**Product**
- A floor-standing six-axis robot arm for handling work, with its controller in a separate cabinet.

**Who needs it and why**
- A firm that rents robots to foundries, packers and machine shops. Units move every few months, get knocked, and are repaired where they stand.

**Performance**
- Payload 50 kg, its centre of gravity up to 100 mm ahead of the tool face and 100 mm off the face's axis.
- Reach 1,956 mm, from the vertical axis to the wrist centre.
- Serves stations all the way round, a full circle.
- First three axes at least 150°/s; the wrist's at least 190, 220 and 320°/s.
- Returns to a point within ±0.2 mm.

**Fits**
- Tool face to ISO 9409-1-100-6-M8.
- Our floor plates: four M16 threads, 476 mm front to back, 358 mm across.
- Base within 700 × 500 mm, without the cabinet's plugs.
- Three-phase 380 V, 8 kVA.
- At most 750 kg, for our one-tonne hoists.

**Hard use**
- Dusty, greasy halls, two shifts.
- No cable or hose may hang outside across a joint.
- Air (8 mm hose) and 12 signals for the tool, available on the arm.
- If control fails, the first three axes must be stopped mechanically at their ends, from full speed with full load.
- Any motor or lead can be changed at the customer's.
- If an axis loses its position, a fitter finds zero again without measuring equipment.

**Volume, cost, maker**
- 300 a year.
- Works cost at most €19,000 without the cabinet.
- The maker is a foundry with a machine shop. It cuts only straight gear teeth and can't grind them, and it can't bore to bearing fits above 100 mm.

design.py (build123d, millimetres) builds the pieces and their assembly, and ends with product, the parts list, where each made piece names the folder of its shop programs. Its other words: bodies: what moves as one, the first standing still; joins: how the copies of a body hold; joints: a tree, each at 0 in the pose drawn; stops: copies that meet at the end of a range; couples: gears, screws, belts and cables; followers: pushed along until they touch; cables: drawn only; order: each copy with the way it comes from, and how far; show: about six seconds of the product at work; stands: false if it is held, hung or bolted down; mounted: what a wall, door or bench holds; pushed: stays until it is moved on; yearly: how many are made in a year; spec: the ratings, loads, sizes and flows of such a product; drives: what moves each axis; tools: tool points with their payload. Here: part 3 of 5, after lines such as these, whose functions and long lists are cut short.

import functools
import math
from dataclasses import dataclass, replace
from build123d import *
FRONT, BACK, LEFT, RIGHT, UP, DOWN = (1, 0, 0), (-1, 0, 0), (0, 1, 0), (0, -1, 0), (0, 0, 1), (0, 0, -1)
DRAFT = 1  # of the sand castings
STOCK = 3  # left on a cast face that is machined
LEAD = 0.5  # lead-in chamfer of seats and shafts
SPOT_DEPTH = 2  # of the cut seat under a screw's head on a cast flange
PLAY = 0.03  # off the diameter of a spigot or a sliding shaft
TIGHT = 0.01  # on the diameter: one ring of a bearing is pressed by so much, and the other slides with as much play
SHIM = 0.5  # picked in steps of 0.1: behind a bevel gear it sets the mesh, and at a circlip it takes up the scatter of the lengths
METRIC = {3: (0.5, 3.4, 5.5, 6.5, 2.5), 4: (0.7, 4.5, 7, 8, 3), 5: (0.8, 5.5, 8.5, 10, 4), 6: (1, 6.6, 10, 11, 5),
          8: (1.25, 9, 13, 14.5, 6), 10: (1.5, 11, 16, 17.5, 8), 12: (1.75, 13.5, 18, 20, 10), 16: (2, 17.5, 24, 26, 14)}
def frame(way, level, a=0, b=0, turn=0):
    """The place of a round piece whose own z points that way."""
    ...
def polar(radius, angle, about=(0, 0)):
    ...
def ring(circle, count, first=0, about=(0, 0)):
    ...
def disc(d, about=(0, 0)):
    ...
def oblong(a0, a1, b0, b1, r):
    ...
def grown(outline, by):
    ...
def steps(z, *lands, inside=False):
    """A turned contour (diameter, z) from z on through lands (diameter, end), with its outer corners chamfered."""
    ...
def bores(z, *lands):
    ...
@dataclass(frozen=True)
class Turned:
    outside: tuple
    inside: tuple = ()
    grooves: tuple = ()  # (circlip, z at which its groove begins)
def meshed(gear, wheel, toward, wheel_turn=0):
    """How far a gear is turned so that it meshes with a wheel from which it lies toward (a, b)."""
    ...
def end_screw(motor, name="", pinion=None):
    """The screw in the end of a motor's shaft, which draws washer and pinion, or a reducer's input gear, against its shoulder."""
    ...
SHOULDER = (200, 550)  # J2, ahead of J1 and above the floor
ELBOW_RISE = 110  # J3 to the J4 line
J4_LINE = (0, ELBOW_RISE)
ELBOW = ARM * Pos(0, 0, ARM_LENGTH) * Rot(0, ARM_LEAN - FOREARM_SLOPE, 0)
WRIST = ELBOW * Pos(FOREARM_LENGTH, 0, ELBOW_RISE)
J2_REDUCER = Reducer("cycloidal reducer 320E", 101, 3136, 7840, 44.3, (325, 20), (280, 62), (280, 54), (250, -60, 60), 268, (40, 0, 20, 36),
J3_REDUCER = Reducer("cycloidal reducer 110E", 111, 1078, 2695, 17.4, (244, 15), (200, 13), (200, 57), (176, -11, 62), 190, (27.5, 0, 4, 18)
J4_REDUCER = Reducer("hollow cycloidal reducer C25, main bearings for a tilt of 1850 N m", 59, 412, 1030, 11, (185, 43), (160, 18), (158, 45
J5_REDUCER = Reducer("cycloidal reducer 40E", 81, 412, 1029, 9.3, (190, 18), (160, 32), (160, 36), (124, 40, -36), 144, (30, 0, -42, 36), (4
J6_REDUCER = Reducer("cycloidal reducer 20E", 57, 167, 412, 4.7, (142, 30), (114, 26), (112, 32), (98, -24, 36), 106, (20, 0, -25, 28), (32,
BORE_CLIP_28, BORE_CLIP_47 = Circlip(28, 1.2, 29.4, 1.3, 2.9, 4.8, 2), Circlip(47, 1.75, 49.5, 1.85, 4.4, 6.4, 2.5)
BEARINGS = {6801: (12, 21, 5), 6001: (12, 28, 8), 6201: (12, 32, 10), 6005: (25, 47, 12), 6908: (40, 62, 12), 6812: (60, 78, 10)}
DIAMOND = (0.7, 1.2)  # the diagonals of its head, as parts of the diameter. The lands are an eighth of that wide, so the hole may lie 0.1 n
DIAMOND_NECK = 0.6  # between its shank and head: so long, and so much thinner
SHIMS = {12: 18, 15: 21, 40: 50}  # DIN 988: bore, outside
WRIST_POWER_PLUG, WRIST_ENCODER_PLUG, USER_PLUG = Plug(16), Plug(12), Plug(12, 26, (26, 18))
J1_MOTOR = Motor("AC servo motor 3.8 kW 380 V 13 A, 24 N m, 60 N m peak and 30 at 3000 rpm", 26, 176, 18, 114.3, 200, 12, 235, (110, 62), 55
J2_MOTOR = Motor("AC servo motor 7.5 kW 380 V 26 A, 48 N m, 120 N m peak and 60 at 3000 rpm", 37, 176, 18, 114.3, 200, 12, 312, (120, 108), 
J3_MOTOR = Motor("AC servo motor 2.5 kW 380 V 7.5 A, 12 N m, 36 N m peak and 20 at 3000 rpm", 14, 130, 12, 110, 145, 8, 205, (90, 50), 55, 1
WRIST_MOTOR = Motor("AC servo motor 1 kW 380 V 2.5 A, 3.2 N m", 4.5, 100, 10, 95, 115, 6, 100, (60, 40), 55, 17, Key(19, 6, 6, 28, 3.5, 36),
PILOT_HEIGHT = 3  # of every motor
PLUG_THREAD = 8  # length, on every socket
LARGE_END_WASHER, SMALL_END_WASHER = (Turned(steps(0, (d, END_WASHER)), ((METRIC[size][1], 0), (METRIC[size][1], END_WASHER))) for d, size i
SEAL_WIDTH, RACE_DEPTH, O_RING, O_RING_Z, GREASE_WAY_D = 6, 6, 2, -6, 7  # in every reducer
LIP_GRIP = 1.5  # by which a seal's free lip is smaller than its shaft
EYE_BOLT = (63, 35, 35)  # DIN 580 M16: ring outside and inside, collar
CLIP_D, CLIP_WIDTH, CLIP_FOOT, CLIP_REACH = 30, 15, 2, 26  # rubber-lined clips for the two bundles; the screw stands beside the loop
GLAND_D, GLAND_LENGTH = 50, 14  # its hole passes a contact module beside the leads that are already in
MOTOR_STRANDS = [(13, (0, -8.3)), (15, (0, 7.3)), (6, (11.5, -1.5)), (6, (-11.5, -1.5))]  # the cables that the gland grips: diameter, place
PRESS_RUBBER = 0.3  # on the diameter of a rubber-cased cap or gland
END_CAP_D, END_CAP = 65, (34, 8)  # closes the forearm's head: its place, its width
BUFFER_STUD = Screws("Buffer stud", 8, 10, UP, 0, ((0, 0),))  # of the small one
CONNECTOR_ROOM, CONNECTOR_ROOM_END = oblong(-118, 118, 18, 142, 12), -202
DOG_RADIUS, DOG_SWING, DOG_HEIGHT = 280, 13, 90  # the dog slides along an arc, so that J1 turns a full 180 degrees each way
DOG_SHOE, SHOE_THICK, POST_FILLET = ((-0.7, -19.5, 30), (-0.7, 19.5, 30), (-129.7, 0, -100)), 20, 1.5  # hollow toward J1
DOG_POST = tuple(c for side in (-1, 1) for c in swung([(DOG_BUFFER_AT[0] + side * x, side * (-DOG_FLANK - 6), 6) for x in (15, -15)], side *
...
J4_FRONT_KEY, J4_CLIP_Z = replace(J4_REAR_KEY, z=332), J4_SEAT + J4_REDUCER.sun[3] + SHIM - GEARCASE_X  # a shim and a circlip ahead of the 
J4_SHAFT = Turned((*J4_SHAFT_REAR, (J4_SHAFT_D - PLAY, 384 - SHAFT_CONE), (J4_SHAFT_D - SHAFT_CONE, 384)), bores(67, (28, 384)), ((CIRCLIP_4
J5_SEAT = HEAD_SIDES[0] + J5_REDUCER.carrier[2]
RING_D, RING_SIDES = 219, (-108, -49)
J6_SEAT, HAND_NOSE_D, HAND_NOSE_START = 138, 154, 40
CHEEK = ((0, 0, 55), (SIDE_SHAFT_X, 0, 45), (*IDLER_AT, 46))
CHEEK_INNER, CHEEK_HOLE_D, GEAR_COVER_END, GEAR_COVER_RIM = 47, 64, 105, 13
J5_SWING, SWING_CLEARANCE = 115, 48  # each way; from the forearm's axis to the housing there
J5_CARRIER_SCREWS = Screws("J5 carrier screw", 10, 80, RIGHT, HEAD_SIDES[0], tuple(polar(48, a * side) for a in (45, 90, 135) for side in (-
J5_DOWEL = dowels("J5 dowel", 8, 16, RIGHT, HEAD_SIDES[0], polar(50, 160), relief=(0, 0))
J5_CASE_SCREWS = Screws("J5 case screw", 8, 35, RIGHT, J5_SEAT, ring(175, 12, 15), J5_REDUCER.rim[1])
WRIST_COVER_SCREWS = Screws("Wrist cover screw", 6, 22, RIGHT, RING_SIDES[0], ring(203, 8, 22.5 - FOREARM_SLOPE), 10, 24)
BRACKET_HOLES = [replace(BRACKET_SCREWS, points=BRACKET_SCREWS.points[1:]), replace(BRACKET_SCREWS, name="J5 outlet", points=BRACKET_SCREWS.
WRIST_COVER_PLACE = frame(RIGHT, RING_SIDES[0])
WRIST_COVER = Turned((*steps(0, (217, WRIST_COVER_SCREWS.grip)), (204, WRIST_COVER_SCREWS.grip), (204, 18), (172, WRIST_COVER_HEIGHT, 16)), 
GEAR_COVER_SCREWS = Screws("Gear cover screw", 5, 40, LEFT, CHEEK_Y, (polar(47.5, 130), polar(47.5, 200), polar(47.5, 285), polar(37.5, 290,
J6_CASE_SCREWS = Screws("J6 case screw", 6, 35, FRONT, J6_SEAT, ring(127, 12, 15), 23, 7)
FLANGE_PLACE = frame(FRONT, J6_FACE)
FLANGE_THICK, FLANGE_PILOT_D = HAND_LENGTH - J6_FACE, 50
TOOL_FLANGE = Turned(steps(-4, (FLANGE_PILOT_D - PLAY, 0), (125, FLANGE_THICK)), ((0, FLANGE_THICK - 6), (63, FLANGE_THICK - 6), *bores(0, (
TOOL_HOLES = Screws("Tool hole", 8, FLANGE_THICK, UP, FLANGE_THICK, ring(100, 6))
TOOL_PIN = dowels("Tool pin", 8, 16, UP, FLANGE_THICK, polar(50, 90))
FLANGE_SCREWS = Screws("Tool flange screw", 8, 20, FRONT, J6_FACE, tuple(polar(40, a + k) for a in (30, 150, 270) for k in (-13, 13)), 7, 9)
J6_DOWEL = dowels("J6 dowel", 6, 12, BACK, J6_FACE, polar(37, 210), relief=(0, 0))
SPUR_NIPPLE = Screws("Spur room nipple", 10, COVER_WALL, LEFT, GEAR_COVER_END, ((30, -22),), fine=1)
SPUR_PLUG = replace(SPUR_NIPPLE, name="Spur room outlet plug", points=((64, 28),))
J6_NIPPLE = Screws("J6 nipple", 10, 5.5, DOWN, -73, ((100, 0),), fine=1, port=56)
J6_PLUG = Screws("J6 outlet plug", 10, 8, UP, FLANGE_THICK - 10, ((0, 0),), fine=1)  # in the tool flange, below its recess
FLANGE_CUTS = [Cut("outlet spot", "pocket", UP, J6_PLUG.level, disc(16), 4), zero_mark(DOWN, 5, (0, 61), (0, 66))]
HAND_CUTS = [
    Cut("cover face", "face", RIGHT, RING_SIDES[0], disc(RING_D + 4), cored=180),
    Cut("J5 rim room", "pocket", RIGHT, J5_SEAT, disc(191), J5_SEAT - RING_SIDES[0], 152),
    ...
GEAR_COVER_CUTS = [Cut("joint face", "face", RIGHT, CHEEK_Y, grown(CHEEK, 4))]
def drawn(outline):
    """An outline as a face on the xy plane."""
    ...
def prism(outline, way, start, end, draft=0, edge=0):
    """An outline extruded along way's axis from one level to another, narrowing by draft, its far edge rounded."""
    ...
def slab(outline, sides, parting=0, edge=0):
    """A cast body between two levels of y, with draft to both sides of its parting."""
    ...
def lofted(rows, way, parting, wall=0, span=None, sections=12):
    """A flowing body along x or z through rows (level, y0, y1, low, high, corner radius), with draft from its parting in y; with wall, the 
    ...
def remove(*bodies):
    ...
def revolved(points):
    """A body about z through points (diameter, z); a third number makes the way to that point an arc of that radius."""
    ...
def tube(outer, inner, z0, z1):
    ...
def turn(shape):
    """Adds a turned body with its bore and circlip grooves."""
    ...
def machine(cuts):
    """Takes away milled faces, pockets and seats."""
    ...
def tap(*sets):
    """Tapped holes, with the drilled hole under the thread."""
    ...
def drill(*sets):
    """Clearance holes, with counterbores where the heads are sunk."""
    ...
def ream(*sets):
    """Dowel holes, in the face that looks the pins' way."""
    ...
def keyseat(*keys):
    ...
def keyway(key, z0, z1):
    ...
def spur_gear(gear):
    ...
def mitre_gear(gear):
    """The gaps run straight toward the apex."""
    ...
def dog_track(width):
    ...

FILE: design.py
@functools.cache
def duct_skin():
    with BuildPart() as skin:
        add(slab(DUCT_BEAM, DUCT_SIDES, DUCT_PARTING, edge=8))
        add(slab(disc(DUCT_RING_D, SHOULDER), DUCT_RING_SIDES, DUCT_PARTING, edge=8))
        add(prism(DUCT_LEG, LEFT, DUCT_PARTING, DUCT_Y))
        add(prism(DUCT_FLANGE, LEFT, DUCT_SCREWS.seat - SPOT_DEPTH, DUCT_Y + STOCK))
    return skin.part


@functools.cache
def duct_room():
    with BuildPart() as room:
        add(slab(grown(DUCT_BEAM, -COVER_WALL), (DUCT_SIDES[0] + COVER_WALL, DUCT_SIDES[1] - COVER_WALL), DUCT_PARTING - 10, edge=3))
        add(prism(disc(DUCT_MOUTH_D, SHOULDER), LEFT, DUCT_PARTING - 10, DUCT_RING_SIDES[1]))
        add(slab(disc(DUCT_RING_D - 2 * COVER_WALL, SHOULDER), (DUCT_RING_SIDES[0] + COVER_WALL, DUCT_RING_SIDES[1] - COVER_WALL), DUCT_PARTING, edge=3))
        add(prism(grown(DUCT_LEG, -COVER_WALL - 1), LEFT, DUCT_PARTING - 10, DUCT_Y + STOCK))
    return room.part


def make_shoulder_duct():
    with BuildPart() as duct:
        add(duct_skin())
        remove(duct_room())
        machine(DUCT_CUTS)
        drill(DUCT_SCREWS)
    return duct.part


@functools.cache
def arm_skin():
    with BuildPart() as skin:
        add(lofted(ARM_ROWS, UP, ARM_PARTING, sections=16))
        for outline, sides in ARM_LUGS:
            add(slab(outline, sides, ARM_PARTING, edge=4))
        # the inner side stays clear of the turret's barrel and the elbow's
        remove(prism(disc(BARREL_D + 12), LEFT, ARM_LUG_Y + 1, SHOULDER_HUB_SIDES[1], DRAFT))
        remove(prism(oblong(-130, 130, 0, 154, 5), LEFT, ARM_LUG_Y + 1, SHOULDER_HUB_SIDES[1], DRAFT))
        remove(prism(disc(J3_BARREL_D + 8, ELBOW_AT), LEFT, ARM_INNER + 1, ELBOW_HUB_SIDES[1], DRAFT))
        add(prism(disc(SHOULDER_HUB_D), LEFT, ARM_PARTING, SHOULDER_HUB_SIDES[1], DRAFT))
        add(prism(disc(SHOULDER_HUB_D), LEFT, ARM_PARTING, SHOULDER_HUB_SIDES[0], DRAFT, 4))
        add(prism(disc(SHOULDER_RIM_D), LEFT, ARM_PARTING, SHOULDER_RIM_Y, DRAFT, 9))
        add(prism(disc(ELBOW_HUB_D, ELBOW_AT), LEFT, ARM_PARTING, ELBOW_HUB_SIDES[1], DRAFT))
        add(prism(disc(ELBOW_HUB_D, ELBOW_AT), LEFT, ARM_PARTING, ELBOW_HUB_SIDES[0], DRAFT, 12))
        add(prism(disc(NECK_BOSS_D, ELBOW_AT), LEFT, ARM_PARTING, NECK_Y - STOCK, DRAFT))
        add(prism(grown(TONGUE_FLANGE, 1), LEFT, TONGUE_Y + 24, TONGUE_Y - STOCK, DRAFT))
        remove(prism(disc(RECESS_D), LEFT, TONGUE_Y - STOCK, RECESS_Y - STOCK, 3 * DRAFT, 5))
        remove(prism(disc(J3_REDUCER.body[0] + 8, ELBOW_AT), LEFT, ELBOW_HUB_SIDES[1] + 1, J3_FACE + 3, 2 * DRAFT))
    return skin.part


@functools.cache
def arm_room():
    with BuildPart() as room:
        add(lofted(ARM_ROWS, UP, ARM_PARTING, ARM_WALL, ARM_ROOM_SPAN, 8))
        add(slab(ARM_CHANNEL, ARM_CHANNEL_SIDES, sum(ARM_CHANNEL_SIDES) / 2, edge=4))
        add(prism(disc(J2_REDUCER.body[0] + 8), LEFT, SHOULDER_HUB_SIDES[1] + 1, J2_FACE + 4, 2 * DRAFT))
        add(prism(ARM_WINDOW, LEFT, ARM_PARTING, TONGUE_Y - STOCK))
        add(prism(disc(112 - 2 * STOCK, ELBOW_AT), LEFT, ARM_CHANNEL_SIDES[1], NECK_Y - STOCK))
    return room.part


def make_lower_arm():
    with BuildPart() as arm:
        add(arm_skin())
        remove(arm_room())
        machine(ARM_CUTS)
        drill(J2_OUTER_SCREWS, J2_INNER_SCREWS, J3_CARRIER_SCREWS)
        tap(TONGUE_SCREWS, NECK_SCREWS, ARM_CLIP_SCREW, ARM_EARTH_SCREW, J2_PLUG, J3_PLUG)
        ream(J2_DOWEL, J3_DOWEL)
    return arm.part


@functools.cache
def cable_cover_skin():
    with BuildPart() as skin:
        add(lofted(TONGUE_ROWS, UP, TONGUE_Y + 12, sections=8))
        split(bisect_by=Plane.XZ.offset(-TONGUE_Y - STOCK))
        add([prism(disc(TONGUE_BOSS_D), LEFT, TONGUE_Y + STOCK, TONGUE_END, DRAFT, 5), prism(TONGUE_FLANGE, LEFT, TONGUE_Y + STOCK, TONGUE_Y - TONGUE_FLANGE_THICK, 2 * DRAFT, 5)])
        add(prism(TONGUE_BEAD, LEFT, *TONGUE_BEAD_SIDES, 3 * DRAFT, 3))
    return skin.part

@functools.cache
def cable_cover_room():
    with BuildPart() as room:
        add(lofted(TONGUE_ROWS, UP, TONGUE_Y + 12, COVER_WALL, (1, TONGUE_ROWS[-1][0] - 8), 8))
        split(bisect_by=Plane.XZ.offset(-TONGUE_Y - STOCK))
        add([prism(disc(TONGUE_BOSS_D - 2 * COVER_WALL), LEFT, TONGUE_Y + STOCK, TONGUE_END + 12, DRAFT), prism(disc(DUCT_MOUTH_D), LEFT, TONGUE_END + 16, TONGUE_END, 2 * DRAFT)])
    return room.part


def make_cable_cover():
    with BuildPart() as cover:
        add(cable_cover_skin())
        remove(cable_cover_room())
        machine(TONGUE_CUTS)
        drill(TONGUE_SCREWS)
    return cover.part


@functools.cache
def elbow_skin():
    right, left = ELBOW_SIDES[0] - STOCK, ELBOW_SIDES[1] + STOCK
    with BuildPart() as barrel:
        add(prism(disc(J3_BARREL_D), LEFT, 0, J3_SEAT - STOCK, DRAFT))
        remove(prism(oblong(-200, GEARCASE_X - STOCK, -200, 200, 1), LEFT, ELBOW_SIDES[0], 1))  # room for the rear hood
    with BuildPart() as skin:
        add(lofted(ELBOW_ROWS, FRONT, 0))
        add(revolved([(0, NOSE_START), (NOSE_D - 16, NOSE_START), (NOSE_D, NOSE_START + 20), (NOSE_D, J4_SEAT - 5), (NOSE_D - 12, J4_SEAT + STOCK), (0, J4_SEAT + STOCK)]).moved(frame(FRONT, 0, *J4_LINE)))
        add(barrel.part)
        add(prism(grown(J3_HOOD, 3), LEFT, 0, left, DRAFT))
        add([prism(grown(lug, 2), LEFT, 0, left, DRAFT) for lug in J3_HOOD_LUGS])
        add(slab(ELBOW_RIB, ELBOW_RIB_SIDES, edge=6))
        add(prism(disc(BRIDGE_FLANGE_D + 4, BRIDGE_AT), LEFT, 0, right, DRAFT))
        add(prism(disc(BRIDGE_FLANGE_D + 4, BRIDGE_AT), LEFT, 0, 60, DRAFT, 25))
        add(prism(STOP_PAD, LEFT, -60, right, DRAFT))
    return skin.part


@functools.cache
def elbow_room():
    with BuildPart() as room:
        add(lofted(ELBOW_ROWS, FRONT, 0, ELBOW_WALL, (PARTITION[1], NOSE_WALL[0]), 8))
        # walls round the J3 reducer, its grease room and its motor's flange, and a boss under the stop
        remove(prism(disc(J3_REDUCER.rim[0]), LEFT, J3_SEAT, J3_SEAT + 36), prism(grown(J3_ROOM, 8), LEFT, J3_SEAT, J3_ROOM_END + 8),
               prism(grown(J3_MOTOR_ROOM, 2), LEFT, J3_ROOM_END - 1, J3_MOTOR_Y + STOCK), prism(grown(STOP_PAD, -8), LEFT, ELBOW_SIDES[0], ELBOW_SIDES[0] + 38))
        add([prism(disc(136, J4_LINE), FRONT, NOSE_WALL[1], J4_SEAT + STOCK), prism(disc(NOSE_SEAL[1] - 2 * STOCK, J4_LINE), FRONT, NOSE_WALL[0] - 1, NOSE_WALL[1] + 1)])
        add(prism(disc(BRIDGE_TUBE_D - 14, BRIDGE_AT), LEFT, ELBOW_SIDES[0] - STOCK, -10, edge=12))
        add(prism(GEARCASE_ROOM, FRONT, GEARCASE_X - STOCK, PARTITION[0], edge=5))
        remove(prism(disc(GEARCASE_SEAL_BOSS[0], J4_LINE), FRONT, PARTITION[1], PARTITION[1] + GEARCASE_SEAL_BOSS[1], edge=3))
        add(prism(disc(PARTITION_HOLE_D, J4_LINE), FRONT, PARTITION[0] - 1, PARTITION[1] + GEARCASE_SEAL_BOSS[1] + 1))
        add(prism(disc(CABLE_WAY_D, CABLE_WAY_AT), FRONT, GEARCASE_X - STOCK, PARTITION[1] + 1))
        add(prism(disc(J3_REDUCER.spigot[0] - 2 * STOCK), LEFT, J3_SEAT - STOCK, J3_SEAT + 15))
        add(prism(J3_ROOM, LEFT, J3_SEAT, J3_ROOM_END, edge=6))
        add(prism(J3_MOTOR_ROOM, LEFT, ELBOW_SIDES[1] + STOCK, J3_MOTOR_Y + STOCK))
    return room.part


def make_elbow_housing():
    with BuildPart() as elbow:
        add(elbow_skin())
        remove(elbow_room())
        machine(ELBOW_CUTS)
        tap(J3_CASE_SCREWS, J3_MOTOR_SCREWS, J3_HOOD_SCREWS, J4_CASE_SCREWS, MOTOR_PLATE_SCREWS, BRIDGE_SCREWS, STOP_SCREWS)
        ream(*MOTOR_PLATE_DOWELS)
        tap(*ELBOW_PORTS)
    return elbow.part


def rear_hood_body(wall, mouth):
    y0, y1, z0, z1 = REAR_HOOD
    top, bottom, sides = (r - wall for r in REAR_HOOD_ROUNDS)
    with BuildPart() as body:
        with BuildSketch(Plane.YZ.offset(mouth)):
            with Locations(((y0 + y1) / 2, (z0 + z1) / 2)):
                Rectangle(y1 - y0 - 2 * wall, z1 - z0 - 2 * wall)
        extrude(amount=REAR_HOOD_END + wall - mouth, taper=DRAFT)
        fillet(body.edges().group_by(Axis.X)[0].sort_by(Axis.Z)[-1], top)
        fillet(body.faces().sort_by(Axis.X)[0].edges().sort_by(Axis.Z)[0], bottom)
        flanks = body.faces().sort_by(Axis.Y)
        fillet([e for e in flanks[0].edges() + flanks[-1].edges() if e.center().X < mouth - 1], sides)
    return body.part


@functools.cache
def rear_hood_skin():
    return rear_hood_body(0, GEARCASE_X + STOCK)


@functools.cache
def rear_hood_room():
    return rear_hood_body(COVER_WALL + 0.2, GEARCASE_X + STOCK)


def make_rear_hood():
    with BuildPart() as hood:
        add(rear_hood_skin())
        remove(rear_hood_room())
        machine(REAR_HOOD_CUTS)
        drill(*REAR_HOOD_SCREWS)
    return hood.part


@functools.cache
def j3_hood_skin():
    mouth = ELBOW_SIDES[1] - STOCK
    with BuildPart() as skin:
        add(prism(J3_HOOD, LEFT, mouth, J3_HOOD_END, DRAFT, 12))
        add([prism(rib, LEFT, mouth, J3_RIB_END, DRAFT, 3) for rib in J3_HOOD_RIBS])
        add([prism(lug, LEFT, mouth, J3_HOOD_SCREWS.seat + SPOT_DEPTH, 2 * DRAFT) for lug in J3_HOOD_LUGS])
        add(prism(oblong(80, USER_X + STOCK + 1, USER_Z - 27, USER_Z + 27, 4), LEFT, mouth, SERVICE_PLATE[0][0] + 9, DRAFT, 1.5))
    return skin.part


@functools.cache
def j3_hood_room():
    mouth = ELBOW_SIDES[1] - STOCK
    with BuildPart() as room:
        add(prism(grown(J3_HOOD, -HOOD_WALL), LEFT, mouth, J3_HOOD_END - HOOD_WALL, DRAFT, 7))
        add([prism(hollow, LEFT, mouth, J3_RIB_END - HOOD_WALL, DRAFT) for hollow in J3_RIB_HOLLOWS])
    return room.part


def make_j3_hood():
    with BuildPart() as hood:
        add(j3_hood_skin())
        remove(j3_hood_room())
        machine(J3_HOOD_CUTS + J3_HOOD_SEATS)
        drill(J3_HOOD_SCREWS)
        tap(SERVICE_SCREWS)
    return hood.part


def bridge_hollow(start, end):
    """The cable's room in the bridge or its lid, round the screw bosses."""
    with BuildPart() as room:
        add(prism(grown(BRIDGE, -COVER_WALL), LEFT, start, end, 2 * DRAFT, 3))
        remove(*[prism(disc(LID_BOSS_D + 4, p), LEFT, end, start, 2 * DRAFT) for p in LID_SCREWS.points])
    return room.part


@functools.cache
def bridge_skin():
    with BuildPart() as skin:
        add(prism(BRIDGE, LEFT, BRIDGE_PARTING, BRIDGE_SIDES[0] - STOCK, DRAFT))
        add(prism(BRIDGE, LEFT, BRIDGE_PARTING, BRIDGE_SIDES[1], DRAFT))
        add([prism(disc(BRIDGE_RING_D), LEFT, BRIDGE_PARTING, side, 3 * DRAFT, 6) for side in BRIDGE_RING_SIDES])
        add(prism(disc(BRIDGE_TUBE_D, BRIDGE_TUBE_AT), LEFT, BRIDGE_PARTING, ELBOW_SIDES[0]))
        flange = prism(disc(BRIDGE_FLANGE_D, BRIDGE_TUBE_AT), LEFT, BRIDGE_SCREWS.seat - SPOT_DEPTH, ELBOW_SIDES[0] + STOCK)
        add(flange.split(Plane.YZ.offset(BRIDGE_REACH - BRIDGE_FLAT)))
    return skin.part


@functools.cache
def bridge_room():
    with BuildPart() as room:
        add(bridge_hollow(BRIDGE_SIDES[0] - STOCK, BRIDGE_PARTING))
        remove(prism(disc(18, BRIDGE_CLIP_SCREW.points[0]), LEFT, BRIDGE_PARTING, BRIDGE_CLIP_SCREW.level - STOCK, 3 * DRAFT))
        add(prism(disc(BRIDGE_TUBE_D - 18, BRIDGE_TUBE_AT), LEFT, BRIDGE_PARTING, ELBOW_SIDES[0] + STOCK))
        add(prism(disc(88), LEFT, BRIDGE_PARTING, BRIDGE_RING_SIDES[1]))
        add(prism(disc(BRIDGE_RING_D - 2 * COVER_WALL - 4), LEFT, BRIDGE_PARTING - 1, BRIDGE_RING_SIDES[1] - COVER_WALL, edge=3))
    return room.part


def make_elbow_bridge():
    with BuildPart() as bridge:
        add(bridge_skin())
        remove(bridge_room())
        machine(BRIDGE_CUTS + BRIDGE_SEATS)
        drill(BRIDGE_HOLES)
        tap(LID_SCREWS, BRIDGE_CLIP_SCREW)
    return bridge.part


@functools.cache
def bridge_lid_skin():
    with BuildPart() as skin:
        add(prism(grown(BRIDGE, -0.4), LEFT, BRIDGE_SIDES[0] + STOCK, LID_END, DRAFT, 9))
        add([prism(boss, LEFT, LID_END, LID_END - LID_ROUND_HEIGHT, 30, 3) for boss in LID_ROUNDS])
    return skin.part


@functools.cache
def bridge_lid_room():
    floor = LID_END + COVER_WALL
    with BuildPart() as room:
        add(bridge_hollow(BRIDGE_SIDES[0] + STOCK, floor))
        add([prism(grown(boss, -COVER_WALL / 2), LEFT, floor, floor - LID_ROUND_HEIGHT, 30) for boss in LID_ROUNDS])
    return room.part


def make_bridge_lid():
    with BuildPart() as lid:
        add(bridge_lid_skin())
        remove(bridge_lid_room())
        machine(LID_CUTS)
        drill(replace(LID_SCREWS, sink=0))
    return lid.part


@functools.cache
def forearm_skin():
    with BuildPart() as skin:
        with BuildSketch() as half:
            Polygon((FOREARM_CONTOUR[-1][0], 0), *FOREARM_CONTOUR[::-1], (FOREARM_CONTOUR[0][0], 0), align=None)
            fillet([v for v in half.vertices() if FOREARM_CONTOUR[0][0] < v.X < FOREARM_CONTOUR[3][0] - 1], 150)
        revolve(axis=Axis.X)
        add(slab(disc(HEAD_D), (HEAD_SIDES[0], HEAD_SIDES[1] + STOCK)))
        add(prism(disc(HEAD_FLANGE_D), LEFT, HEAD_FLANGE_END, HEAD_SIDES[0] - STOCK, DRAFT))
        for point in FOREARM_BOSSES.points:
            add(prism(disc(FOREARM_BOSS_D + 4, point), UP, 38, FOREARM_BOSSES.level + STOCK, 8 * DRAFT))
    return skin.part


@functools.cache
def forearm_room():
    with BuildPart() as room:
        add(prism(disc(FOREARM_BORE_D), FRONT, FOREARM_NECK_END, BEVEL_SEAL_X - 5, edge=6))
        add(prism(disc(FOREARM_NECK_D), FRONT, FOREARM_BACK - STOCK, FOREARM_NECK_END))
        add(prism(disc(BEVEL_SEAL_CORE_D), FRONT, BEVEL_SEAL_X - 10, TUBE_BEARING_X + STOCK))
        add(prism(disc(56), FRONT, TUBE_BEARING_X + STOCK, HEAD_FLANGE_D / 2 + 1))
        add(prism(disc(54), LEFT, HEAD_SIDES[0] - STOCK, 0))
    return room.part


def make_forearm():
    with BuildPart() as forearm:
        add(forearm_skin())
        remove(forearm_room())
        machine(FOREARM_CUTS)
        pocket = prism(SCREW_POCKET.outline, UP, POCKET_FLOOR, POCKET_FLOOR + SCREW_POCKET.depth)
        remove(*[pocket.rotate(Axis.X, angle) for angle in POCKET_ANGLES])
        remove(prism(disc(BORE_CLIP_47.groove), FRONT, MIDDLE_BEARING_X - BORE_CLIP_47.slot, MIDDLE_BEARING_X))
        drill(FOREARM_HOLES)
        tap(J5_CARRIER_SCREWS, CARTRIDGE_SCREWS, FOREARM_BOSSES, J4_PLUG, J5_NIPPLE, J5_PLUG, *RETAINERS)
        ream(J4_DOWEL, J5_DOWEL)
    return forearm.part


@functools.cache
def hand_skin():
    with BuildPart() as skin:
        add(revolved([(0, HAND_NOSE_START), (HAND_NOSE_D + 8, HAND_NOSE_START), (HAND_NOSE_D, J6_SEAT - 6), (HAND_NOSE_D - 8, J6_SEAT + STOCK), (0, J6_SEAT + STOCK)]).moved(frame(FRONT, 0)))
        split(bisect_by=Plane.XZ.offset(-CHEEK_Y - STOCK))
        add(slab(grown(CHEEK, 1), (RING_SIDES[1] - 10, CHEEK_Y + STOCK)))
        add(prism(disc(RING_D), LEFT, RING_SIDES[0] - STOCK, RING_SIDES[1], DRAFT, 12))
    return skin.part


@functools.cache
def hand_room():
    crotch = SWING_CLEARANCE / math.sin(math.radians(J5_SWING))
    x, z = polar(RING_D / 2 + 20, 180 - J5_SWING, (crotch, 0))
    with BuildPart() as room:
        add(prism(((crotch, 0, 0), (x, z, 0), (-x, z, 0), (-x, -z, 0), (x, -z, 0)), LEFT, RING_SIDES[1], CHEEK_INNER))
        add(prism(disc(HEAD_D + 6), LEFT, RING_SIDES[1], CHEEK_INNER))
        add(prism(disc(HEAD_FLANGE_D + 6), LEFT, RING_SIDES[1], HEAD_FLANGE_END + 2))
        add(prism(disc(J5_REDUCER.spigot[0] - 2 * STOCK), LEFT, RING_SIDES[0] - STOCK, RING_SIDES[1]))
        add(prism(disc(J5_REDUCER.rim[0] - 2 * STOCK), LEFT, RING_SIDES[0] - STOCK, J5_SEAT - STOCK))
        add(prism(disc(CHEEK_HOLE_D - 2 * STOCK), LEFT, CHEEK_INNER, CHEEK_Y + STOCK))
        add(prism(disc(J6_REDUCER.spigot[0] - 2 * STOCK), FRONT, J6_SEAT + STOCK, J6_SEAT - 27))
    return room.part


def make_tilting_housing():
    with BuildPart() as hand:
        add(hand_skin())
        remove(hand_room())
        machine(HAND_CUTS)
        tap(J5_CASE_SCREWS, WRIST_COVER_SCREWS, J6_CASE_SCREWS, SLEEVE_SCREWS, GEAR_COVER_SCREWS)
        ream(IDLER_HOLE)
        tap(J6_NIPPLE)
    return hand.part


@functools.cache
def gear_cover_skin():
    return prism(CHEEK, LEFT, CHEEK_Y - STOCK, GEAR_COVER_END, DRAFT, 7)


@functools.cache
def gear_cover_room():
    return prism(grown(CHEEK, -GEAR_COVER_RIM), LEFT, CHEEK_Y - STOCK, GEAR_COVER_END - COVER_WALL, 2 * DRAFT, 3)


def make_gear_cover():
    with BuildPart() as cover:
        add(gear_cover_skin())
        remove(gear_cover_room())
        machine(GEAR_COVER_CUTS)
        drill(GEAR_COVER_SCREWS)
        tap(SPUR_NIPPLE, SPUR_PLUG)
    return cover.part


# ---------------------------------------------------------------- plates and blocks
def plate_holes(screws):
    with Locations(*screws.points):
        Circle(METRIC[screws.size][1] / 2, mode=Mode.SUBTRACT)


def sole_cover_blank():
    with BuildSketch() as blank:
        add(drawn(SOLE_COVER))
        plate_holes(SOLE_SCREWS)
    return blank.sketch


def make_sole_cover():
    with BuildPart() as cover:
        extrude(sole_cover_blank(), SOLE_COVER_THICK)
    return cover.part


def sole_gasket_blank():
    with BuildSketch() as blank:
        add(sole_cover_blank())
        add(drawn(grown(SOLE_COVER, -SOLE_BAND)), mode=Mode.SUBTRACT)
    return blank.sketch


def make_sole_gasket():
    with BuildPart() as gasket:
        extrude(sole_gasket_blank(), GASKET_THICK)
    return gasket.part


def connector_plate_blank():
    with BuildSketch() as blank:
        add(drawn(PLATE_OUTLINE))
        with Locations(*INLETS):
            RectangleRounded(*INLET_WINDOW, 3, mode=Mode.SUBTRACT)
        with Locations(*AIR_INLET.points):
            Circle(AIR_INLET_HOLE_D / 2, mode=Mode.SUBTRACT)
        add(Pos(HATCH_AT) * drawn(HATCH_WINDOW), mode=Mode.SUBTRACT)
    return blank.sketch


def make_connector_plate():
    with BuildPart() as plate:
        extrude(connector_plate_blank(), PLATE_THICK)
        drill(PLATE_HOLES)
        tap(INLET_SCREWS, HATCH_SCREWS, STANDOFFS)
    return plate.part


def gasket_blank():
    with BuildSketch() as blank:
        add(drawn(PLATE_OUTLINE))
        plate_holes(PLATE_HOLES)
        add(drawn(CONNECTOR_ROOM), mode=Mode.SUBTRACT)
    return blank.sketch


def make_gasket():
    with BuildPart() as gasket:
        extrude(gasket_blank(), GASKET_THICK)
    return gasket.part


def battery_hatch_blank():
    with BuildSketch() as blank:
        add(drawn(HATCH))
    return blank.sketch


def make_battery_hatch():
    with BuildPart() as hatch:
        extrude(battery_hatch_blank(), PLATE_THICK)
        drill(HATCH_HOLES)
        tap(BATTERY_SCREWS)
    return hatch.part


def hatch_gasket_blank():
    with BuildSketch() as blank:
        add(drawn(HATCH))
        plate_holes(HATCH_HOLES)
        add(drawn(HATCH_WINDOW), mode=Mode.SUBTRACT)
    return blank.sketch


def make_hatch_gasket():
    with BuildPart() as gasket:
        extrude(hatch_gasket_blank(), GASKET_THICK)
    return gasket.part


def service_plate_blank():
    with BuildSketch() as blank:
        add(drawn(SERVICE_PLATE))
    return blank.sketch


def make_service_plate():
    with BuildPart() as plate:
        extrude(service_plate_blank(), SERVICE_THICK)
        drill(SERVICE_HOLES)
        tap(*SERVICE_PORTS)
    return plate.part


def harness_grommet_blank():
    """One of two halves, which close round the laid bundle."""
    with BuildSketch() as blank:
        add(Pos(HARNESS_AT).inverse() * drawn(GROMMET))
        Circle(GROMMET_HOLE_D / 2, mode=Mode.SUBTRACT)
        split(bisect_by=Plane.XZ)
    return blank.sketch


def make_harness_grommet():
    with BuildPart() as grommet:
        extrude(harness_grommet_blank(), GROMMET_THICK)
    return grommet.part


def dog_keeper_blank():
    with BuildSketch() as blank:
        add(drawn(KEEPER))
        add(Pos(DOG_RADIUS, 0) * dog_track(KEEPER_SLOT), mode=Mode.SUBTRACT)
    return blank.sketch


def make_dog_keeper():
    with BuildPart() as keeper:
        extrude(dog_keeper_blank(), KEEPER_THICK)
        drill(KEEPER_HOLES)
    return keeper.part


def make_battery_board():
    with BuildPart() as board:
        with BuildSketch():
            Rectangle(*BOARD[:2])
            with Locations(*BOARD_HOLES):
                Circle(BOARD_HOLE_D / 2, mode=Mode.SUBTRACT)
        extrude(amount=BOARD[2])
    return board.part


def make_motor_plate():
    with BuildPart() as plate:
        add(prism(MOTOR_PLATE, FRONT, MOTOR_X, GEARCASE_X))
        machine(MOTOR_PLATE_CUTS)
        drill(MOTOR_PLATE_SCREWS)
        tap(WRIST_MOTOR_SCREWS, GEARCASE_PLUG, *REAR_HOOD_SCREWS)
        ream(*[pin.mating for pin in MOTOR_PLATE_DOWELS])
    return plate.part


def washer_plate_blank():
    with BuildSketch() as blank:
        add(drawn(WASHER_PLATE))
        with GridLocations(0, J4_SCREW_PITCH, 1, 3):
            Circle(METRIC[J4_CARRIER_SCREWS.size][1] / 2, mode=Mode.SUBTRACT)
    return blank.sketch


def make_washer_plate():
    with BuildPart() as plate:
        extrude(washer_plate_blank(), WASHER_PLATE_THICK)
    return plate.part


def make_clip_block():
    with BuildPart() as block:
        with Locations(CLIP_BLOCK_AT):
            Box(*CLIP_BLOCK)
        drill(CLIP_BLOCK_SCREWS)
        tap(BASE_CLIP_SCREWS)
    return block.part


def make_stop_block():
    with BuildPart() as block:
        add(prism(STOP_OUTLINE, UP, 0, STOP_HEIGHT))
        drill(STOP_SCREWS.within(STOP_PLACE))
        with Locations(*J3_BUFFERS):
            tap(BUFFER_STUD)
    return block.part

def make_stop_dog():
    with BuildPart() as dog:
        add(prism(DOG_SHOE, UP, 0, SHOE_THICK))
        add(prism(DOG_POST, UP, SHOE_THICK, DOG_HEIGHT))
        fillet(dog.faces().filter_by(Axis.Z).sort_by(Axis.Z)[1].inner_wires()[0].edges(), POST_FILLET)
        with Locations(*DOG_BUFFERS):
            tap(BUFFER_STUD)
    return dog.part


# ---------------------------------------------------------------- turned pieces
def make_steady_sleeve():
    with BuildPart() as sleeve:
        turn(STEADY_SLEEVE)
    return sleeve.part


def make_guard_tube():
    with BuildPart() as guard:
        turn(GUARD_TUBE)
        drill(GUARD_SCREWS.within(frame(UP, GUARD_SEAT)))
    return guard.part


def make_cable_neck():
    with BuildPart() as neck:
        turn(NECK)
        drill(NECK_SCREWS.within(NECK_PLACE))
    return neck.part


def make_large_end_washer():
    with BuildPart() as washer:
        turn(LARGE_END_WASHER)
    return washer.part


def make_small_end_washer():
    with BuildPart() as washer:
        turn(SMALL_END_WASHER)
    return washer.part


def make_bearing_spacer():
    with BuildPart() as spacer:
        turn(BEARING_SPACER)
    return spacer.part


def make_j4_shaft():
    with BuildPart() as shaft:
        turn(J4_SHAFT)
        keyseat(J4_REAR_KEY, J4_FRONT_KEY)
    return shaft.part


def make_j5_tube():
    with BuildPart() as shaft:
        turn(J5_TUBE)
        keyseat(*J5_TUBE_KEYS)
    return shaft.part


def make_j5_front_tube():
    with BuildPart() as shaft:
        turn(J5_FRONT_TUBE)
    return shaft.part


def make_j6_rod():
    with BuildPart() as shaft:
        turn(J6_ROD)
        keyseat(*J6_ROD_KEYS)
    return shaft.part


def make_cartridge():
    with BuildPart() as cartridge:
        turn(CARTRIDGE)
        drill(CARTRIDGE_SCREWS.within(frame(LEFT, 0)))
    return cartridge.part


def make_bearing_sleeve():
    with BuildPart() as sleeve:
        turn(SLEEVE)
        drill(SLEEVE_SCREWS.within(frame(LEFT, 0, SIDE_SHAFT_X)))
    return sleeve.part


def make_idler_pin():
    with BuildPart() as pin:
        turn(IDLER_PIN)
    return pin.part


def make_wrist_cover():
    with BuildPart() as cover:
        turn(WRIST_COVER)
        drill(WRIST_COVER_SCREWS.within(WRIST_COVER_PLACE))
        tap(*[s.within(WRIST_COVER_PLACE) for s in BRACKET_HOLES])
    return cover.part


def make_tool_flange():
    with BuildPart() as flange:
        turn(TOOL_FLANGE)
        drill(FLANGE_SCREWS.within(FLANGE_PLACE))
        machine(FLANGE_CUTS)
        tap(TOOL_HOLES, J6_PLUG)
        ream(TOOL_PIN, J6_DOWEL.within(FLANGE_PLACE))
    return flange.part


# ---------------------------------------------------------------- gears
def make_centre_gear():
    with BuildPart() as gear:
        add(spur_gear(CENTRE_GEAR))
        drill(CENTRE_GEAR_SCREWS.within(CENTRE_GEAR_PLACE))
    return gear.part


def make_j1_pinion():
    return spur_gear(J1_PINION)


def make_j4_pinion():
    return spur_gear(J4_PINION)


def make_j5_pinion():
    return spur_gear(J5_PINION)


def make_j6_pinion():
    return spur_gear(J6_PINION)


def make_j4_wheel():
    return spur_gear(J4_WHEEL)


def make_j5_wheel():
    return spur_gear(J5_WHEEL)


def make_j6_wheel():
    return spur_gear(J6_WHEEL)


def make_side_gear():
    return spur_gear(SIDE_GEAR)


def make_idler_gear():
    return spur_gear(IDLER)


def make_j5_drive_bevel():
    return mitre_gear(J5_DRIVE_BEVEL)


def make_j5_bevel():
    return mitre_gear(J5_BEVEL)


def make_j6_bevel():
    return mitre_gear(J6_BEVEL)


def make_bevel_shaft():
    with BuildPart() as shaft:
        add(mitre_gear(BEVEL_SHAFT))
        keyseat(CROSS_KEY)
    return shaft.part


# ---------------------------------------------------------------- bought: reducers
def reducer_rings(unit):
    """Where the lip seal and the two main bearings lie along a reducer."""
    way = math.copysign(1, unit.carrier[2] - unit.carrier[1])
    rear, front = (-unit.spigot[1], unit.body[1])[::int(way)]
    width = round(abs(front - rear) / 6)
    return [sorted(z) for z in ((front, front - way * SEAL_WIDTH), (front - way * SEAL_WIDTH, front - way * (SEAL_WIDTH + width)), (rear + way * SEAL_WIDTH, rear + way * (SEAL_WIDTH + width)))]


def input_rings(unit):
    """Where the input's two bearings begin."""
    low, high = sorted(unit.carrier[1:])
    return max(unit.sun[2], low + 2), min(unit.sun[3], high - 2) - unit.input_bearing[1]


def sun_span(unit):
    """The sun gear lies between these bearings, beside the one at the carrier's rear."""
    first, last = input_rings(unit)
    start = first + unit.input_bearing[1] + 3 if unit.carrier[1] < unit.carrier[2] else last - 15
    return start, start + 12


def make_reducer_case(unit, screws):
    _, *bearings = reducer_rings(unit)
    pins = sorted(z for span in bearings for z in span)[1:3]  # the pin ring lies between the main bearings
    groove, half = unit.spigot[0] - 1.6 * O_RING, 0.7 * O_RING
    outside = [(unit.spigot[0] - 2 * LEAD, -unit.spigot[1]), (unit.spigot[0], LEAD - unit.spigot[1]), (unit.spigot[0], O_RING_Z - half), (groove, O_RING_Z - half), (groove, O_RING_Z + half),
               (unit.spigot[0], O_RING_Z + half), (unit.spigot[0], 0), (unit.rim[0], 0), unit.rim, (unit.body[0], unit.rim[1]), unit.body]
    inside = [(unit.race, unit.body[1]), (unit.race, pins[1]), (unit.carrier[0] + 1, pins[1]), (unit.carrier[0] + 1, pins[0]), (unit.race, pins[0]), (unit.race, -unit.spigot[1])]
    with BuildPart() as case:
        add(revolved([(d - PLAY, z) for d, z in outside] + inside))
        drill(screws)
    return case.part


def make_reducer_carrier(unit, screws, dowel, grease_way):
    d, rear, output = unit.carrier
    with BuildPart() as carrier:
        turn(Turned(steps(min(rear, output), (d - PLAY, max(rear, output)))))
        if unit is J5_REDUCER:
            add(tube(J5_PILOT_D - PLAY, 0, output - 4, output))
        if unit is J6_REDUCER:
            remove(tube(FLANGE_PILOT_D, 0, output - 5, output))
        if unit.name.startswith("hollow"):
            remove(tube(unit.sun[1] + 2, 0, rear, output))
        remove(*[tube(d, d - RACE_DEPTH - PLAY, z0 - PLAY, z1 + PLAY) for z0, z1 in reducer_rings(unit)[1:]])
        if unit.mouth:
            remove(tube(unit.mouth, 0, rear, unit.sun[2]), tube(unit.sun[0] + 1, 0, unit.sun[2], unit.sun[3] + 3))
        else:
            seat, width = unit.input_bearing
            remove(tube(unit.sun[0] + 6, 0, unit.sun[2] - 3, output if unit is J4_REDUCER else unit.sun[3] + 1))
            remove(*[tube(seat, 0, z, z + width) for z in input_rings(unit)])
            remove(tube(unit.sun[0] + 11, 0, sun_span(unit)[0] - 1, sun_span(unit)[1] + 1))
        remove(prism(grease_way, UP, rear, output))
        (drill if unit is J5_REDUCER else tap)(*screws)
        ream(dowel.mating)
    return carrier.part


def make_reducer_input(unit, key=None, screws=None):
    """The input with its sun gear, whose teeth aren't drawn: a keyed stub, a keyed bore or a tapped face."""
    d, bore, z0, z1 = unit.sun
    first, last = input_rings(unit)
    with BuildPart() as sun:
        add(tube(d - PLAY, bore, z0, z1))
        add(tube(d + 4, bore, first + unit.input_bearing[1] + PLAY, last - PLAY))
        add(tube(d + 10, bore, *sun_span(unit)))
        if screws:
            tap(screws)
        elif bore:
            keyway(key, z0, z1)
        else:
            turn(Turned(steps(key.z - key.length / 2 - 3, (key.shaft - TIGHT, z0 + 1))))
            keyseat(key)
    return sun.part


def make_input_gear(shape, motor):
    with BuildPart() as gear:
        turn(shape)
        keyway(motor.key, motor.collar, motor.shaft)
    return gear.part


def make_main_bearing(unit):
    z0, z1 = reducer_rings(unit)[1]
    with BuildPart() as bearing:
        add(tube(unit.race, unit.carrier[0] - RACE_DEPTH, 0, z1 - z0))
    return bearing.part


def make_input_bearing(unit):
    with BuildPart() as bearing:
        add(tube(unit.input_bearing[0], unit.sun[0], 0, unit.input_bearing[1]))
    return bearing.part


def make_lip_seal(shaft, outer, width):
    section = [(1, 0), (1, 1), (0.72, 1), (0.72, 0.28), (0.3, 0.28), (0.36, 0.9), (0.23, 0.95), (0, 0.72), (0.2, 0.28), (0.22, 0)]
    with BuildPart() as seal:
        add(revolved([(shaft - LIP_GRIP + a * (outer - shaft + 1.2 * LIP_GRIP), b * width) for a, b in section]))
    return seal.part


def make_o_ring(unit):
    with BuildPart() as o_ring:
        Torus(unit.spigot[0] / 2 - 0.3 * O_RING, O_RING / 2)
    return o_ring.part


# ---------------------------------------------------------------- bought: motors and their plugs
def motor_rooms(motor):
    """Along a motor: the winding's ends and the brake's."""
    return (-0.68 * motor.length, -motor.flange - 12), (-motor.length + 8, -0.74 * motor.length)


def motor_seal(motor):
    """Every motor's shaft stands in a grease room, so each is bought with a lip seal in its face: shaft, seat and width."""
    journal = motor.key.shaft + 5
    return journal, journal + 12, 7


def power_socket(motor):
    if motor.tail:
        return frame(FRONT, motor.cap[0] / 2 + 2, 0, motor.back + motor.tail / 2)
    return frame(FRONT, motor.square / 2 + 4, 0, motor.back + motor.plugs[0].outlet[1])


def encoder_socket(motor):
    return frame(FRONT, motor.cap[0] / 2 + (2 if motor.tail else 4), 0, motor.back - motor.cap[1] / 2)


def socket_boss(thread, place):
    add(revolved([(0, -8), (thread + 5, -8), (thread + 5, 0), (thread, 0), (thread, PLUG_THREAD), (0, PLUG_THREAD)]).move(place))


def make_motor_stator(motor):
    winding, brake = motor_rooms(motor)
    journal, seal_d, seal_width = motor_seal(motor)
    corners, head = ring(motor.circle, 4, 45), METRIC[motor.screw][3]
    with BuildPart() as stator:
        with BuildSketch():
            RectangleRounded(motor.square, motor.square, 12)
            with Locations(*corners):
                Circle(METRIC[motor.screw][1] / 2, mode=Mode.SUBTRACT)
        extrude(amount=-motor.flange)
        with BuildSketch(Plane.XY.offset(-motor.flange)):
            RectangleRounded(motor.square - 2, motor.square - 2, 12)
            with Locations(*ring(motor.circle + head, 4, 45)):
                Circle(1.2 * head, mode=Mode.SUBTRACT)  # flutes for the screws
        extrude(amount=motor.flange - motor.length)
        with BuildSketch(Plane.XY.offset(-motor.length)):
            RectangleRounded(motor.square, motor.square, 12)
            with Locations(*corners):
                Circle(head / 2 + 0.5, mode=Mode.SUBTRACT)
        extrude(amount=0.28 * motor.length)
        add(tube(motor.pilot - PLAY, 0, 0, PILOT_HEIGHT))
        if motor.tail:
            add(tube(motor.cap[0], 0, motor.back, -motor.length))
        socket_boss(motor.plugs[0].thread, power_socket(motor))
        remove(tube(journal, 0, motor.back, PILOT_HEIGHT), tube(seal_d, 0, PILOT_HEIGHT - seal_width, PILOT_HEIGHT))
        remove(tube(0.8 * motor.square, 0, *winding), tube(0.7 * motor.square, 0, *brake))
    return stator.part


def make_motor_seal(motor):
    sizes = motor_seal(motor)
    return Pos(0, 0, PILOT_HEIGHT - sizes[2]) * make_lip_seal(*sizes)


def make_motor_winding(motor):
    with BuildPart() as winding:
        add(tube(0.8 * motor.square, 0.5 * motor.square + 1.5, *motor_rooms(motor)[0]))
    return winding.part


def make_motor_brake(motor):
    with BuildPart() as brake:
        add(tube(0.7 * motor.square, motor.key.shaft + 6, *motor_rooms(motor)[1]))
    return brake.part


def make_motor_rotor(motor):
    z0, z1 = motor_rooms(motor)[0]
    journal = motor.key.shaft + 5 - PLAY
    with BuildPart() as rotor:
        turn(Turned(steps(motor.back - 12, (30, motor.back - 9), (10, -motor.length), (journal, z0 + 0.05), (journal + 6, z0 + 6), (0.5 * motor.square, z1 - 6),
                          (journal + 6, z1 - 0.05), (journal, motor.collar), (motor.key.shaft - TIGHT, motor.shaft))))
        keyseat(motor.key)
        tap(end_screw(motor))
    return rotor.part


def make_motor_encoder(motor):
    d, length = motor.cap
    with BuildPart() as cap:
        add(prism(disc(d), UP, motor.back, motor.back - length, edge=5))
        socket_boss(motor.plugs[1].thread, encoder_socket(motor))
        remove(tube(d - 10, 0, motor.back + 4 - length, motor.back))
    return cap.part


def make_encoder_board(motor):
    with BuildPart() as board:
        add(tube(motor.cap[0] - 10, 0, motor.back - 17.6, motor.back - 16))
        with Locations((0, 0, motor.back - 15)):
            Box(10, 10, 2)
    return board.part


def make_plug(kind):
    with BuildPart() as plug:
        add(prism(disc(kind.thread + 5), UP, 0, kind.height, edge=3))
        if kind.outlet:
            add(prism(disc(kind.thread - 2, (0, kind.outlet[1])), FRONT, 0, kind.outlet[0], edge=2))
        remove(tube(kind.thread, 0, 0, PLUG_THREAD + 1))
    return plug.part


# ---------------------------------------------------------------- bought: standard parts
def hexagon(across, z0, z1, mode=Mode.ADD):
    add(prism([(*polar(across / math.sqrt(3), 60 * k), 0) for k in range(6)], UP, z0, z1), mode=mode)


@functools.cache
def make_screw(size, length):
    _, _, head, _, key = METRIC[size]
    with BuildPart() as screw:
        add(revolved([(0, -length), (size - 1, -length), (size, 0.5 - length), (size, 0), (head, 0), (head, 0.9 * size), (head - 0.2 * size, size), (0, size)]))
        hexagon(key, 0.45 * size, size, Mode.SUBTRACT)
    return screw.part


@functools.cache
def make_set_screw(size, length):
    with BuildPart() as screw:
        turn(Turned(steps(-length, (size, 0))))
        hexagon(size / 2, -0.4 * length, 0, Mode.SUBTRACT)
    return screw.part


def make_dowel(pins):
    with BuildPart() as pin:
        turn(Turned(steps(0, (pins.size, pins.length))))
    return pin.part


def make_diamond_pin(pins):
    """A round shank, which is pressed in, a neck for the grinding wheel, and a rhombic head that bears on two lands, on +y and -y."""
    with BuildPart() as pin:
        turn(Turned(steps(0, (pins.size + 2 * TIGHT, pins.length / 2 - DIAMOND_NECK), (pins.size - DIAMOND_NECK, pins.length / 2), (pins.size - PLAY, pins.length))))
        with BuildSketch(Plane.XY.offset(pins.length / 2 - DIAMOND_NECK)):
            Circle(pins.size)
            a, b = (part * pins.size / 2 for part in DIAMOND)
            Polygon((a, 0), (0, b), (-a, 0), (0, -b), mode=Mode.SUBTRACT)
        extrude(amount=pins.length, mode=Mode.SUBTRACT)
    return pin.part


@functools.cache
def make_key(key):
    with BuildPart() as bar:
        with BuildSketch():
            SlotOverall(key.length, key.width)
        extrude(amount=key.height)
    return bar.part


@functools.cache
def make_circlip(clip):
    side = math.copysign(1, clip.d - clip.groove)
    seat = clip.groove / 2
    with BuildPart() as ring_:
        with BuildSketch():
            Circle(max(seat, seat + side * clip.band))
            Circle(min(seat, seat + side * clip.band), mode=Mode.SUBTRACT)
            lugs = seat + side * (clip.lug / 2 + 0.05)
            with PolarLocations(lugs, 2, -90 - math.degrees(0.7 * clip.lug / lugs), math.degrees(2.8 * clip.lug / lugs)):
                Circle(clip.lug / 2)
                Circle(clip.eye / 2, mode=Mode.SUBTRACT)
            Rectangle(0.6 * clip.lug, clip.d, align=(Align.CENTER, Align.MAX), mode=Mode.SUBTRACT)
        extrude(amount=clip.thick)
    return ring_.part


@functools.cache
def make_inner_ring(number):
    bore, outer, width = BEARINGS[number]
    with BuildPart() as inner:
        turn(Turned([(bore + 0.32 * (outer - bore), z) for z in (0, width)], bores(0, (bore, width))))
    return inner.part


@functools.cache
def make_outer_ring(number):
    bore, outer, width = BEARINGS[number]
    with BuildPart() as ring_:
        turn(Turned(steps(0, (outer, width)), [(bore + 0.32 * (outer - bore) + 0.06, z) for z in (0, width)]))
        remove(*[tube(bore + 0.7 * (outer - bore), 0, z, z + 0.4) for z in (0, width - 0.4)])  # the seals lie below the faces
    return ring_.part


def make_needle_cup():
    bore, outer, width = NEEDLE_BEARING
    with BuildPart() as cup:
        turn(Turned(steps(0, (outer, width)), [(bore + 0.2, z) for z in (0, width)]))
        remove(tube(bore + 2 * NEEDLE_D, 0, 2.5, width - 2.5))  # between its two seals
    return cup.part


def make_needle_cage():
    bore, _, width = NEEDLE_BEARING
    with BuildPart() as cage:
        add(tube(bore + 1.5 * NEEDLE_D, bore + 0.6 * NEEDLE_D, 2.6, width - 2.6))
        with Locations((0, 0, width / 2)), PolarLocations((bore + NEEDLE_D) / 2, NEEDLES):
            Cylinder(NEEDLE_D / 2 - TIGHT, width - 7)
    return cage.part


@functools.cache
def make_shim(bore):
    with BuildPart() as shim:
        add(tube(SHIMS[bore], bore + 0.1, 0, SHIM))
    return shim.part


def make_bearing_retainer():
    (point_d, point_length), length = DOG_POINT, RETAINERS[0].length
    with BuildPart() as screw:
        turn(Turned(steps(-length, (point_d, point_length - length), (RETAINERS[0].size, 1))))
        hexagon(10, 0, 6)
    return screw.part


def make_end_cap():
    with BuildPart() as cap:
        add(tube(END_CAP_D + PRESS_RUBBER, 0, 0, END_CAP[1]))
        remove(tube(END_CAP_D - 5, 0, 0, END_CAP[1] - 2))
    return cap.part


def make_lifting_eye():
    outer, inner, collar = EYE_BOLT
    with BuildPart() as bolt:
        add(revolved([(0, -EYES.length), (EYES.size, -EYES.length), (EYES.size, 0), (collar, 0), (collar, 5.4), (8, 12), (0, 12)]))
        with Locations(Location((0, 0, outer / 2 - 1), (90, 0, 0))):
            Torus((outer + inner) / 4, (outer - inner) / 4)
    return bolt.part


@functools.cache
def make_buffer(d, height, stud):
    with BuildPart() as buffer:
        add(prism(disc(d), UP, 0, height, edge=2))
        add(tube(stud.size, 0, -stud.length, 0))
    return buffer.part


@functools.cache
def make_grease_nipple():
    with BuildPart() as nipple:
        add(revolved([(0, -5.5), (10, -5.5), (10, 0), (6, 3), (4.9, 4.4), (4.9, 5.8), (6.5, 6.8), (6.5, 7.9), (3.2, 10.5), (0, 10.5)]))
        hexagon(11, 0, 3)
    return nipple.part


@functools.cache
def make_screw_plug():
    with BuildPart() as plug:
        turn(Turned(steps(-8, (10, 0), (14, 3))))
        hexagon(5, -2, 3, Mode.SUBTRACT)
    return plug.part


def make_fitting(port, bore):
    """A push-in bulkhead for air hose, or the user's signal socket, which takes a plug at each end."""
    with BuildPart() as fitting:
        turn(Turned(steps(-port.length, (port.size, 0), (port.size + 2, 16))))
        hexagon(port.size + 4, 0, 5)
        if port is USER_SOCKET:
            add(tube(USER_PLUG.thread, 0, -port.length - PLUG_THREAD, -port.length))
        remove(tube(bore, 0, 5 if port is USER_SOCKET else -port.length, 16))
    return fitting.part


def make_bulkhead_nut():
    with BuildPart() as nut:
        hexagon(18, 0, 6)
        remove(tube(AIR_INLET.size, 0, 0, 6))
    return nut.part


def make_cable_gland():
    with BuildPart() as gland:
        turn(Turned(steps(-GLAND_LENGTH, (GLAND_D + PRESS_RUBBER, 0), (GLAND_D + 6, 4))))
        remove(*[prism(disc(d, at), UP, -GLAND_LENGTH, 4) for d, at in MOTOR_STRANDS])
        remove(*[prism(((x, y, 0.2), (4 * x, 4 * y, 0.2)), UP, -GLAND_LENGTH, 4) for _, (x, y) in MOTOR_STRANDS])  # a slit to each hole
    return gland.part


def make_harness_clip():
    """Its screw is at the origin, its loop toward -x."""
    loop = (-CLIP_REACH, CLIP_D / 2 + CLIP_FOOT)
    with BuildPart() as clip:
        add(prism(disc(CLIP_D + 1.9 * CLIP_FOOT, loop), LEFT, -CLIP_WIDTH / 2, CLIP_WIDTH / 2))
        add(prism(((-CLIP_REACH, 0, CLIP_WIDTH / 2), (0, 0, CLIP_WIDTH / 2)), UP, 0, CLIP_FOOT))
        remove(prism(disc(CLIP_D - 0.4, loop), LEFT, -CLIP_WIDTH, CLIP_WIDTH), tube(METRIC[BASE_CLIP_SCREWS.size][1], 0, 0, CLIP_FOOT))
    return clip.part


def make_earth_washer():
    with BuildPart() as washer:
        add(tube(16, 8.4, 0, EARTH_SCREW.grip))
    return washer.part


def inlet_flange():
    with BuildSketch() as flange:
        RectangleRounded(*INLET_FLANGE[:2], 4)
        with GridLocations(*INLET_HOLES, 2, 2):
            Circle(METRIC[INLET_SCREWS.size][1] / 2, mode=Mode.SUBTRACT)
    return flange.sketch


def make_inlet_gasket():
    with BuildPart() as gasket:
        extrude(inlet_flange(), -GASKET_THICK)
        with BuildSketch():
            RectangleRounded(*INLET_WINDOW, 3)
        extrude(amount=-GASKET_THICK, mode=Mode.SUBTRACT)
    return gasket.part


def make_inlet(contacts):
    with BuildPart() as inlet:
        extrude(inlet_flange(), -INLET_FLANGE[2])
        with BuildSketch():
            RectangleRounded(INLET_WINDOW[0] + 6, INLET_WINDOW[1] + 6, 5)
        extrude(amount=-INLET_HEIGHT)
        with BuildSketch():
            RectangleRounded(INLET_WINDOW[0] - 2, INLET_WINDOW[1] - 2, 3)
        extrude(amount=GASKET_FITTED + INLET_INSERT)
        with BuildSketch(Plane.XY.offset(-INLET_HEIGHT)):
            RectangleRounded(*INLET_WINDOW, 3)
            add([drawn(disc(d, (middle + x, y))) for middle, module in zip(INLET_MODULES, contacts) for x, y, d in module], mode=Mode.SUBTRACT)
        extrude(amount=14, mode=Mode.SUBTRACT)
    return inlet.part


def make_battery_box():
    length, width, height = BATTERY_BOX
    with BuildPart() as box:
        with BuildSketch():
            SlotCenterToCenter(BATTERY_EARS, 10)
            with GridLocations(BATTERY_EARS, 0, 2, 1):
                Circle(METRIC[BATTERY_SCREWS.size][1] / 2, mode=Mode.SUBTRACT)
        extrude(amount=BATTERY_SCREWS.grip)
        with BuildSketch():
            RectangleRounded(length, width, 2)
        extrude(amount=height)
        remove(prism(disc(CELL[0], (0, BATTERY_SCREWS.grip + CELL[0] / 2)), FRONT, -CELL[1] / 2, CELL[1] / 2))  # its lips spring over the cell
    return box.part


def make_cell():
    with BuildPart() as cell:
        turn(Turned(steps(0, (CELL[0], CELL[1] - 1.5), (9, CELL[1]))))
    return cell.part


def make_standoff():
    with BuildPart() as standoff:
        hexagon(5.5, 0, STANDOFF_HEIGHT)
        add(tube(STANDOFFS.size, 0, -STANDOFFS.length, 0))
        remove(tube(STANDOFFS.size, 0, STANDOFF_HEIGHT - 6, STANDOFF_HEIGHT))
    return standoff.part


# ---------------------------------------------------------------- where the drives stand, with their teeth in mesh
J1_STATOR = frame(DOWN, J1_MOTOR_Z, *J1_MOTOR_AT)
J1_ROTOR = J1_STATOR * Rot(0, 0, -meshed(J1_PINION, CENTRE_GEAR, J1_MOTOR_AT))
J2_ROTOR = frame(RIGHT, J2_MOTOR_Y, *SHOULDER)
J2_STATOR = J2_ROTOR * Rot(0, 0, 180)
J3_ROTOR = ELBOW * frame(RIGHT, J3_MOTOR_Y)
J3_STATOR = J3_ROTOR * Rot(0, 0, -90)
WRIST_STATORS = [ELBOW * frame(FRONT, MOTOR_X, *at, turn=90 * (at == J6_MOTOR_AT)) for at, _, _ in WRIST_DRIVES]
WRIST_ROTORS = [ELBOW * frame(FRONT, MOTOR_X, *at, turn=meshed(pinion, wheel, (at[0], at[1] - ELBOW_RISE))) for at, pinion, wheel in WRIST_DRIVES]
WHEELS, LONG_SHAFTS = ELBOW * GEARCASE, WRIST * frame(FRONT, 0)
J5_INPUT = WRIST * frame(LEFT, 0, turn=90)
IDLER_TURN = meshed(IDLER, SIDE_GEAR, IDLER_AT, 90)
SIDE_TURN = meshed(SIDE_GEAR, IDLER, (SIDE_SHAFT_X - IDLER_AT[0], -IDLER_AT[1]), IDLER_TURN)
CROSS_SHAFTS = [WRIST * frame(RIGHT, 0, turn=90), WRIST * frame(RIGHT, 0, SIDE_SHAFT_X, turn=SIDE_TURN)]
IDLER_PLACE = WRIST * frame(LEFT, 0, *IDLER_AT, turn=-IDLER_TURN)
J6_INPUT = WRIST * frame(BACK, SIDE_SHAFT_X, turn=90 - SIDE_TURN)

PINION_SCREWS = [end_screw(J1_MOTOR, "J1 pinion screw", J1_PINION), *[end_screw(WRIST_MOTOR, f"J{k + 4} pinion screw", pinion) for k, (_, pinion, _) in enumerate(WRIST_DRIVES)]]
INPUT_GEAR_SCREWS = [end_screw(J2_MOTOR, "J2 input gear screw"), end_screw(J3_MOTOR, "J3 input gear screw")]
# the plugs of J1 to J6, each turned toward its cable
STATORS = [(J1_STATOR, J1_MOTOR), (J2_STATOR, J2_MOTOR), (J3_STATOR, J3_MOTOR), *[(place, WRIST_MOTOR) for place in WRIST_STATORS]]
POWER_PLUGS = {k + 1: (place * power_socket(motor) * Rot(0, 0, 90 * (motor is J1_MOTOR)), motor.plugs[0]) for k, (place, motor) in enumerate(STATORS)}
ENCODER_PLUGS = {k + 1: (place * encoder_socket(motor) * Rot(0, 0, 180 * (motor is J1_MOTOR)), motor.plugs[1]) for k, (place, motor) in enumerate(STATORS)}
PLUGS = {"Power plug": [POWER_PLUGS[3]], "J1 power plug": [POWER_PLUGS[1]], "J2 power plug": [POWER_PLUGS[2]], "Encoder plug": [ENCODER_PLUGS[k] for k in (1, 2, 3)],
         "Wrist power plug": [POWER_PLUGS[k] for k in (4, 5, 6)], "Wrist encoder plug": [ENCODER_PLUGS[k] for k in (4, 5, 6)]}
USER_PLUG_PLACE = ELBOW * frame(BACK, USER_SOCKET.level - USER_SOCKET.length, *USER_SOCKET.points[0])
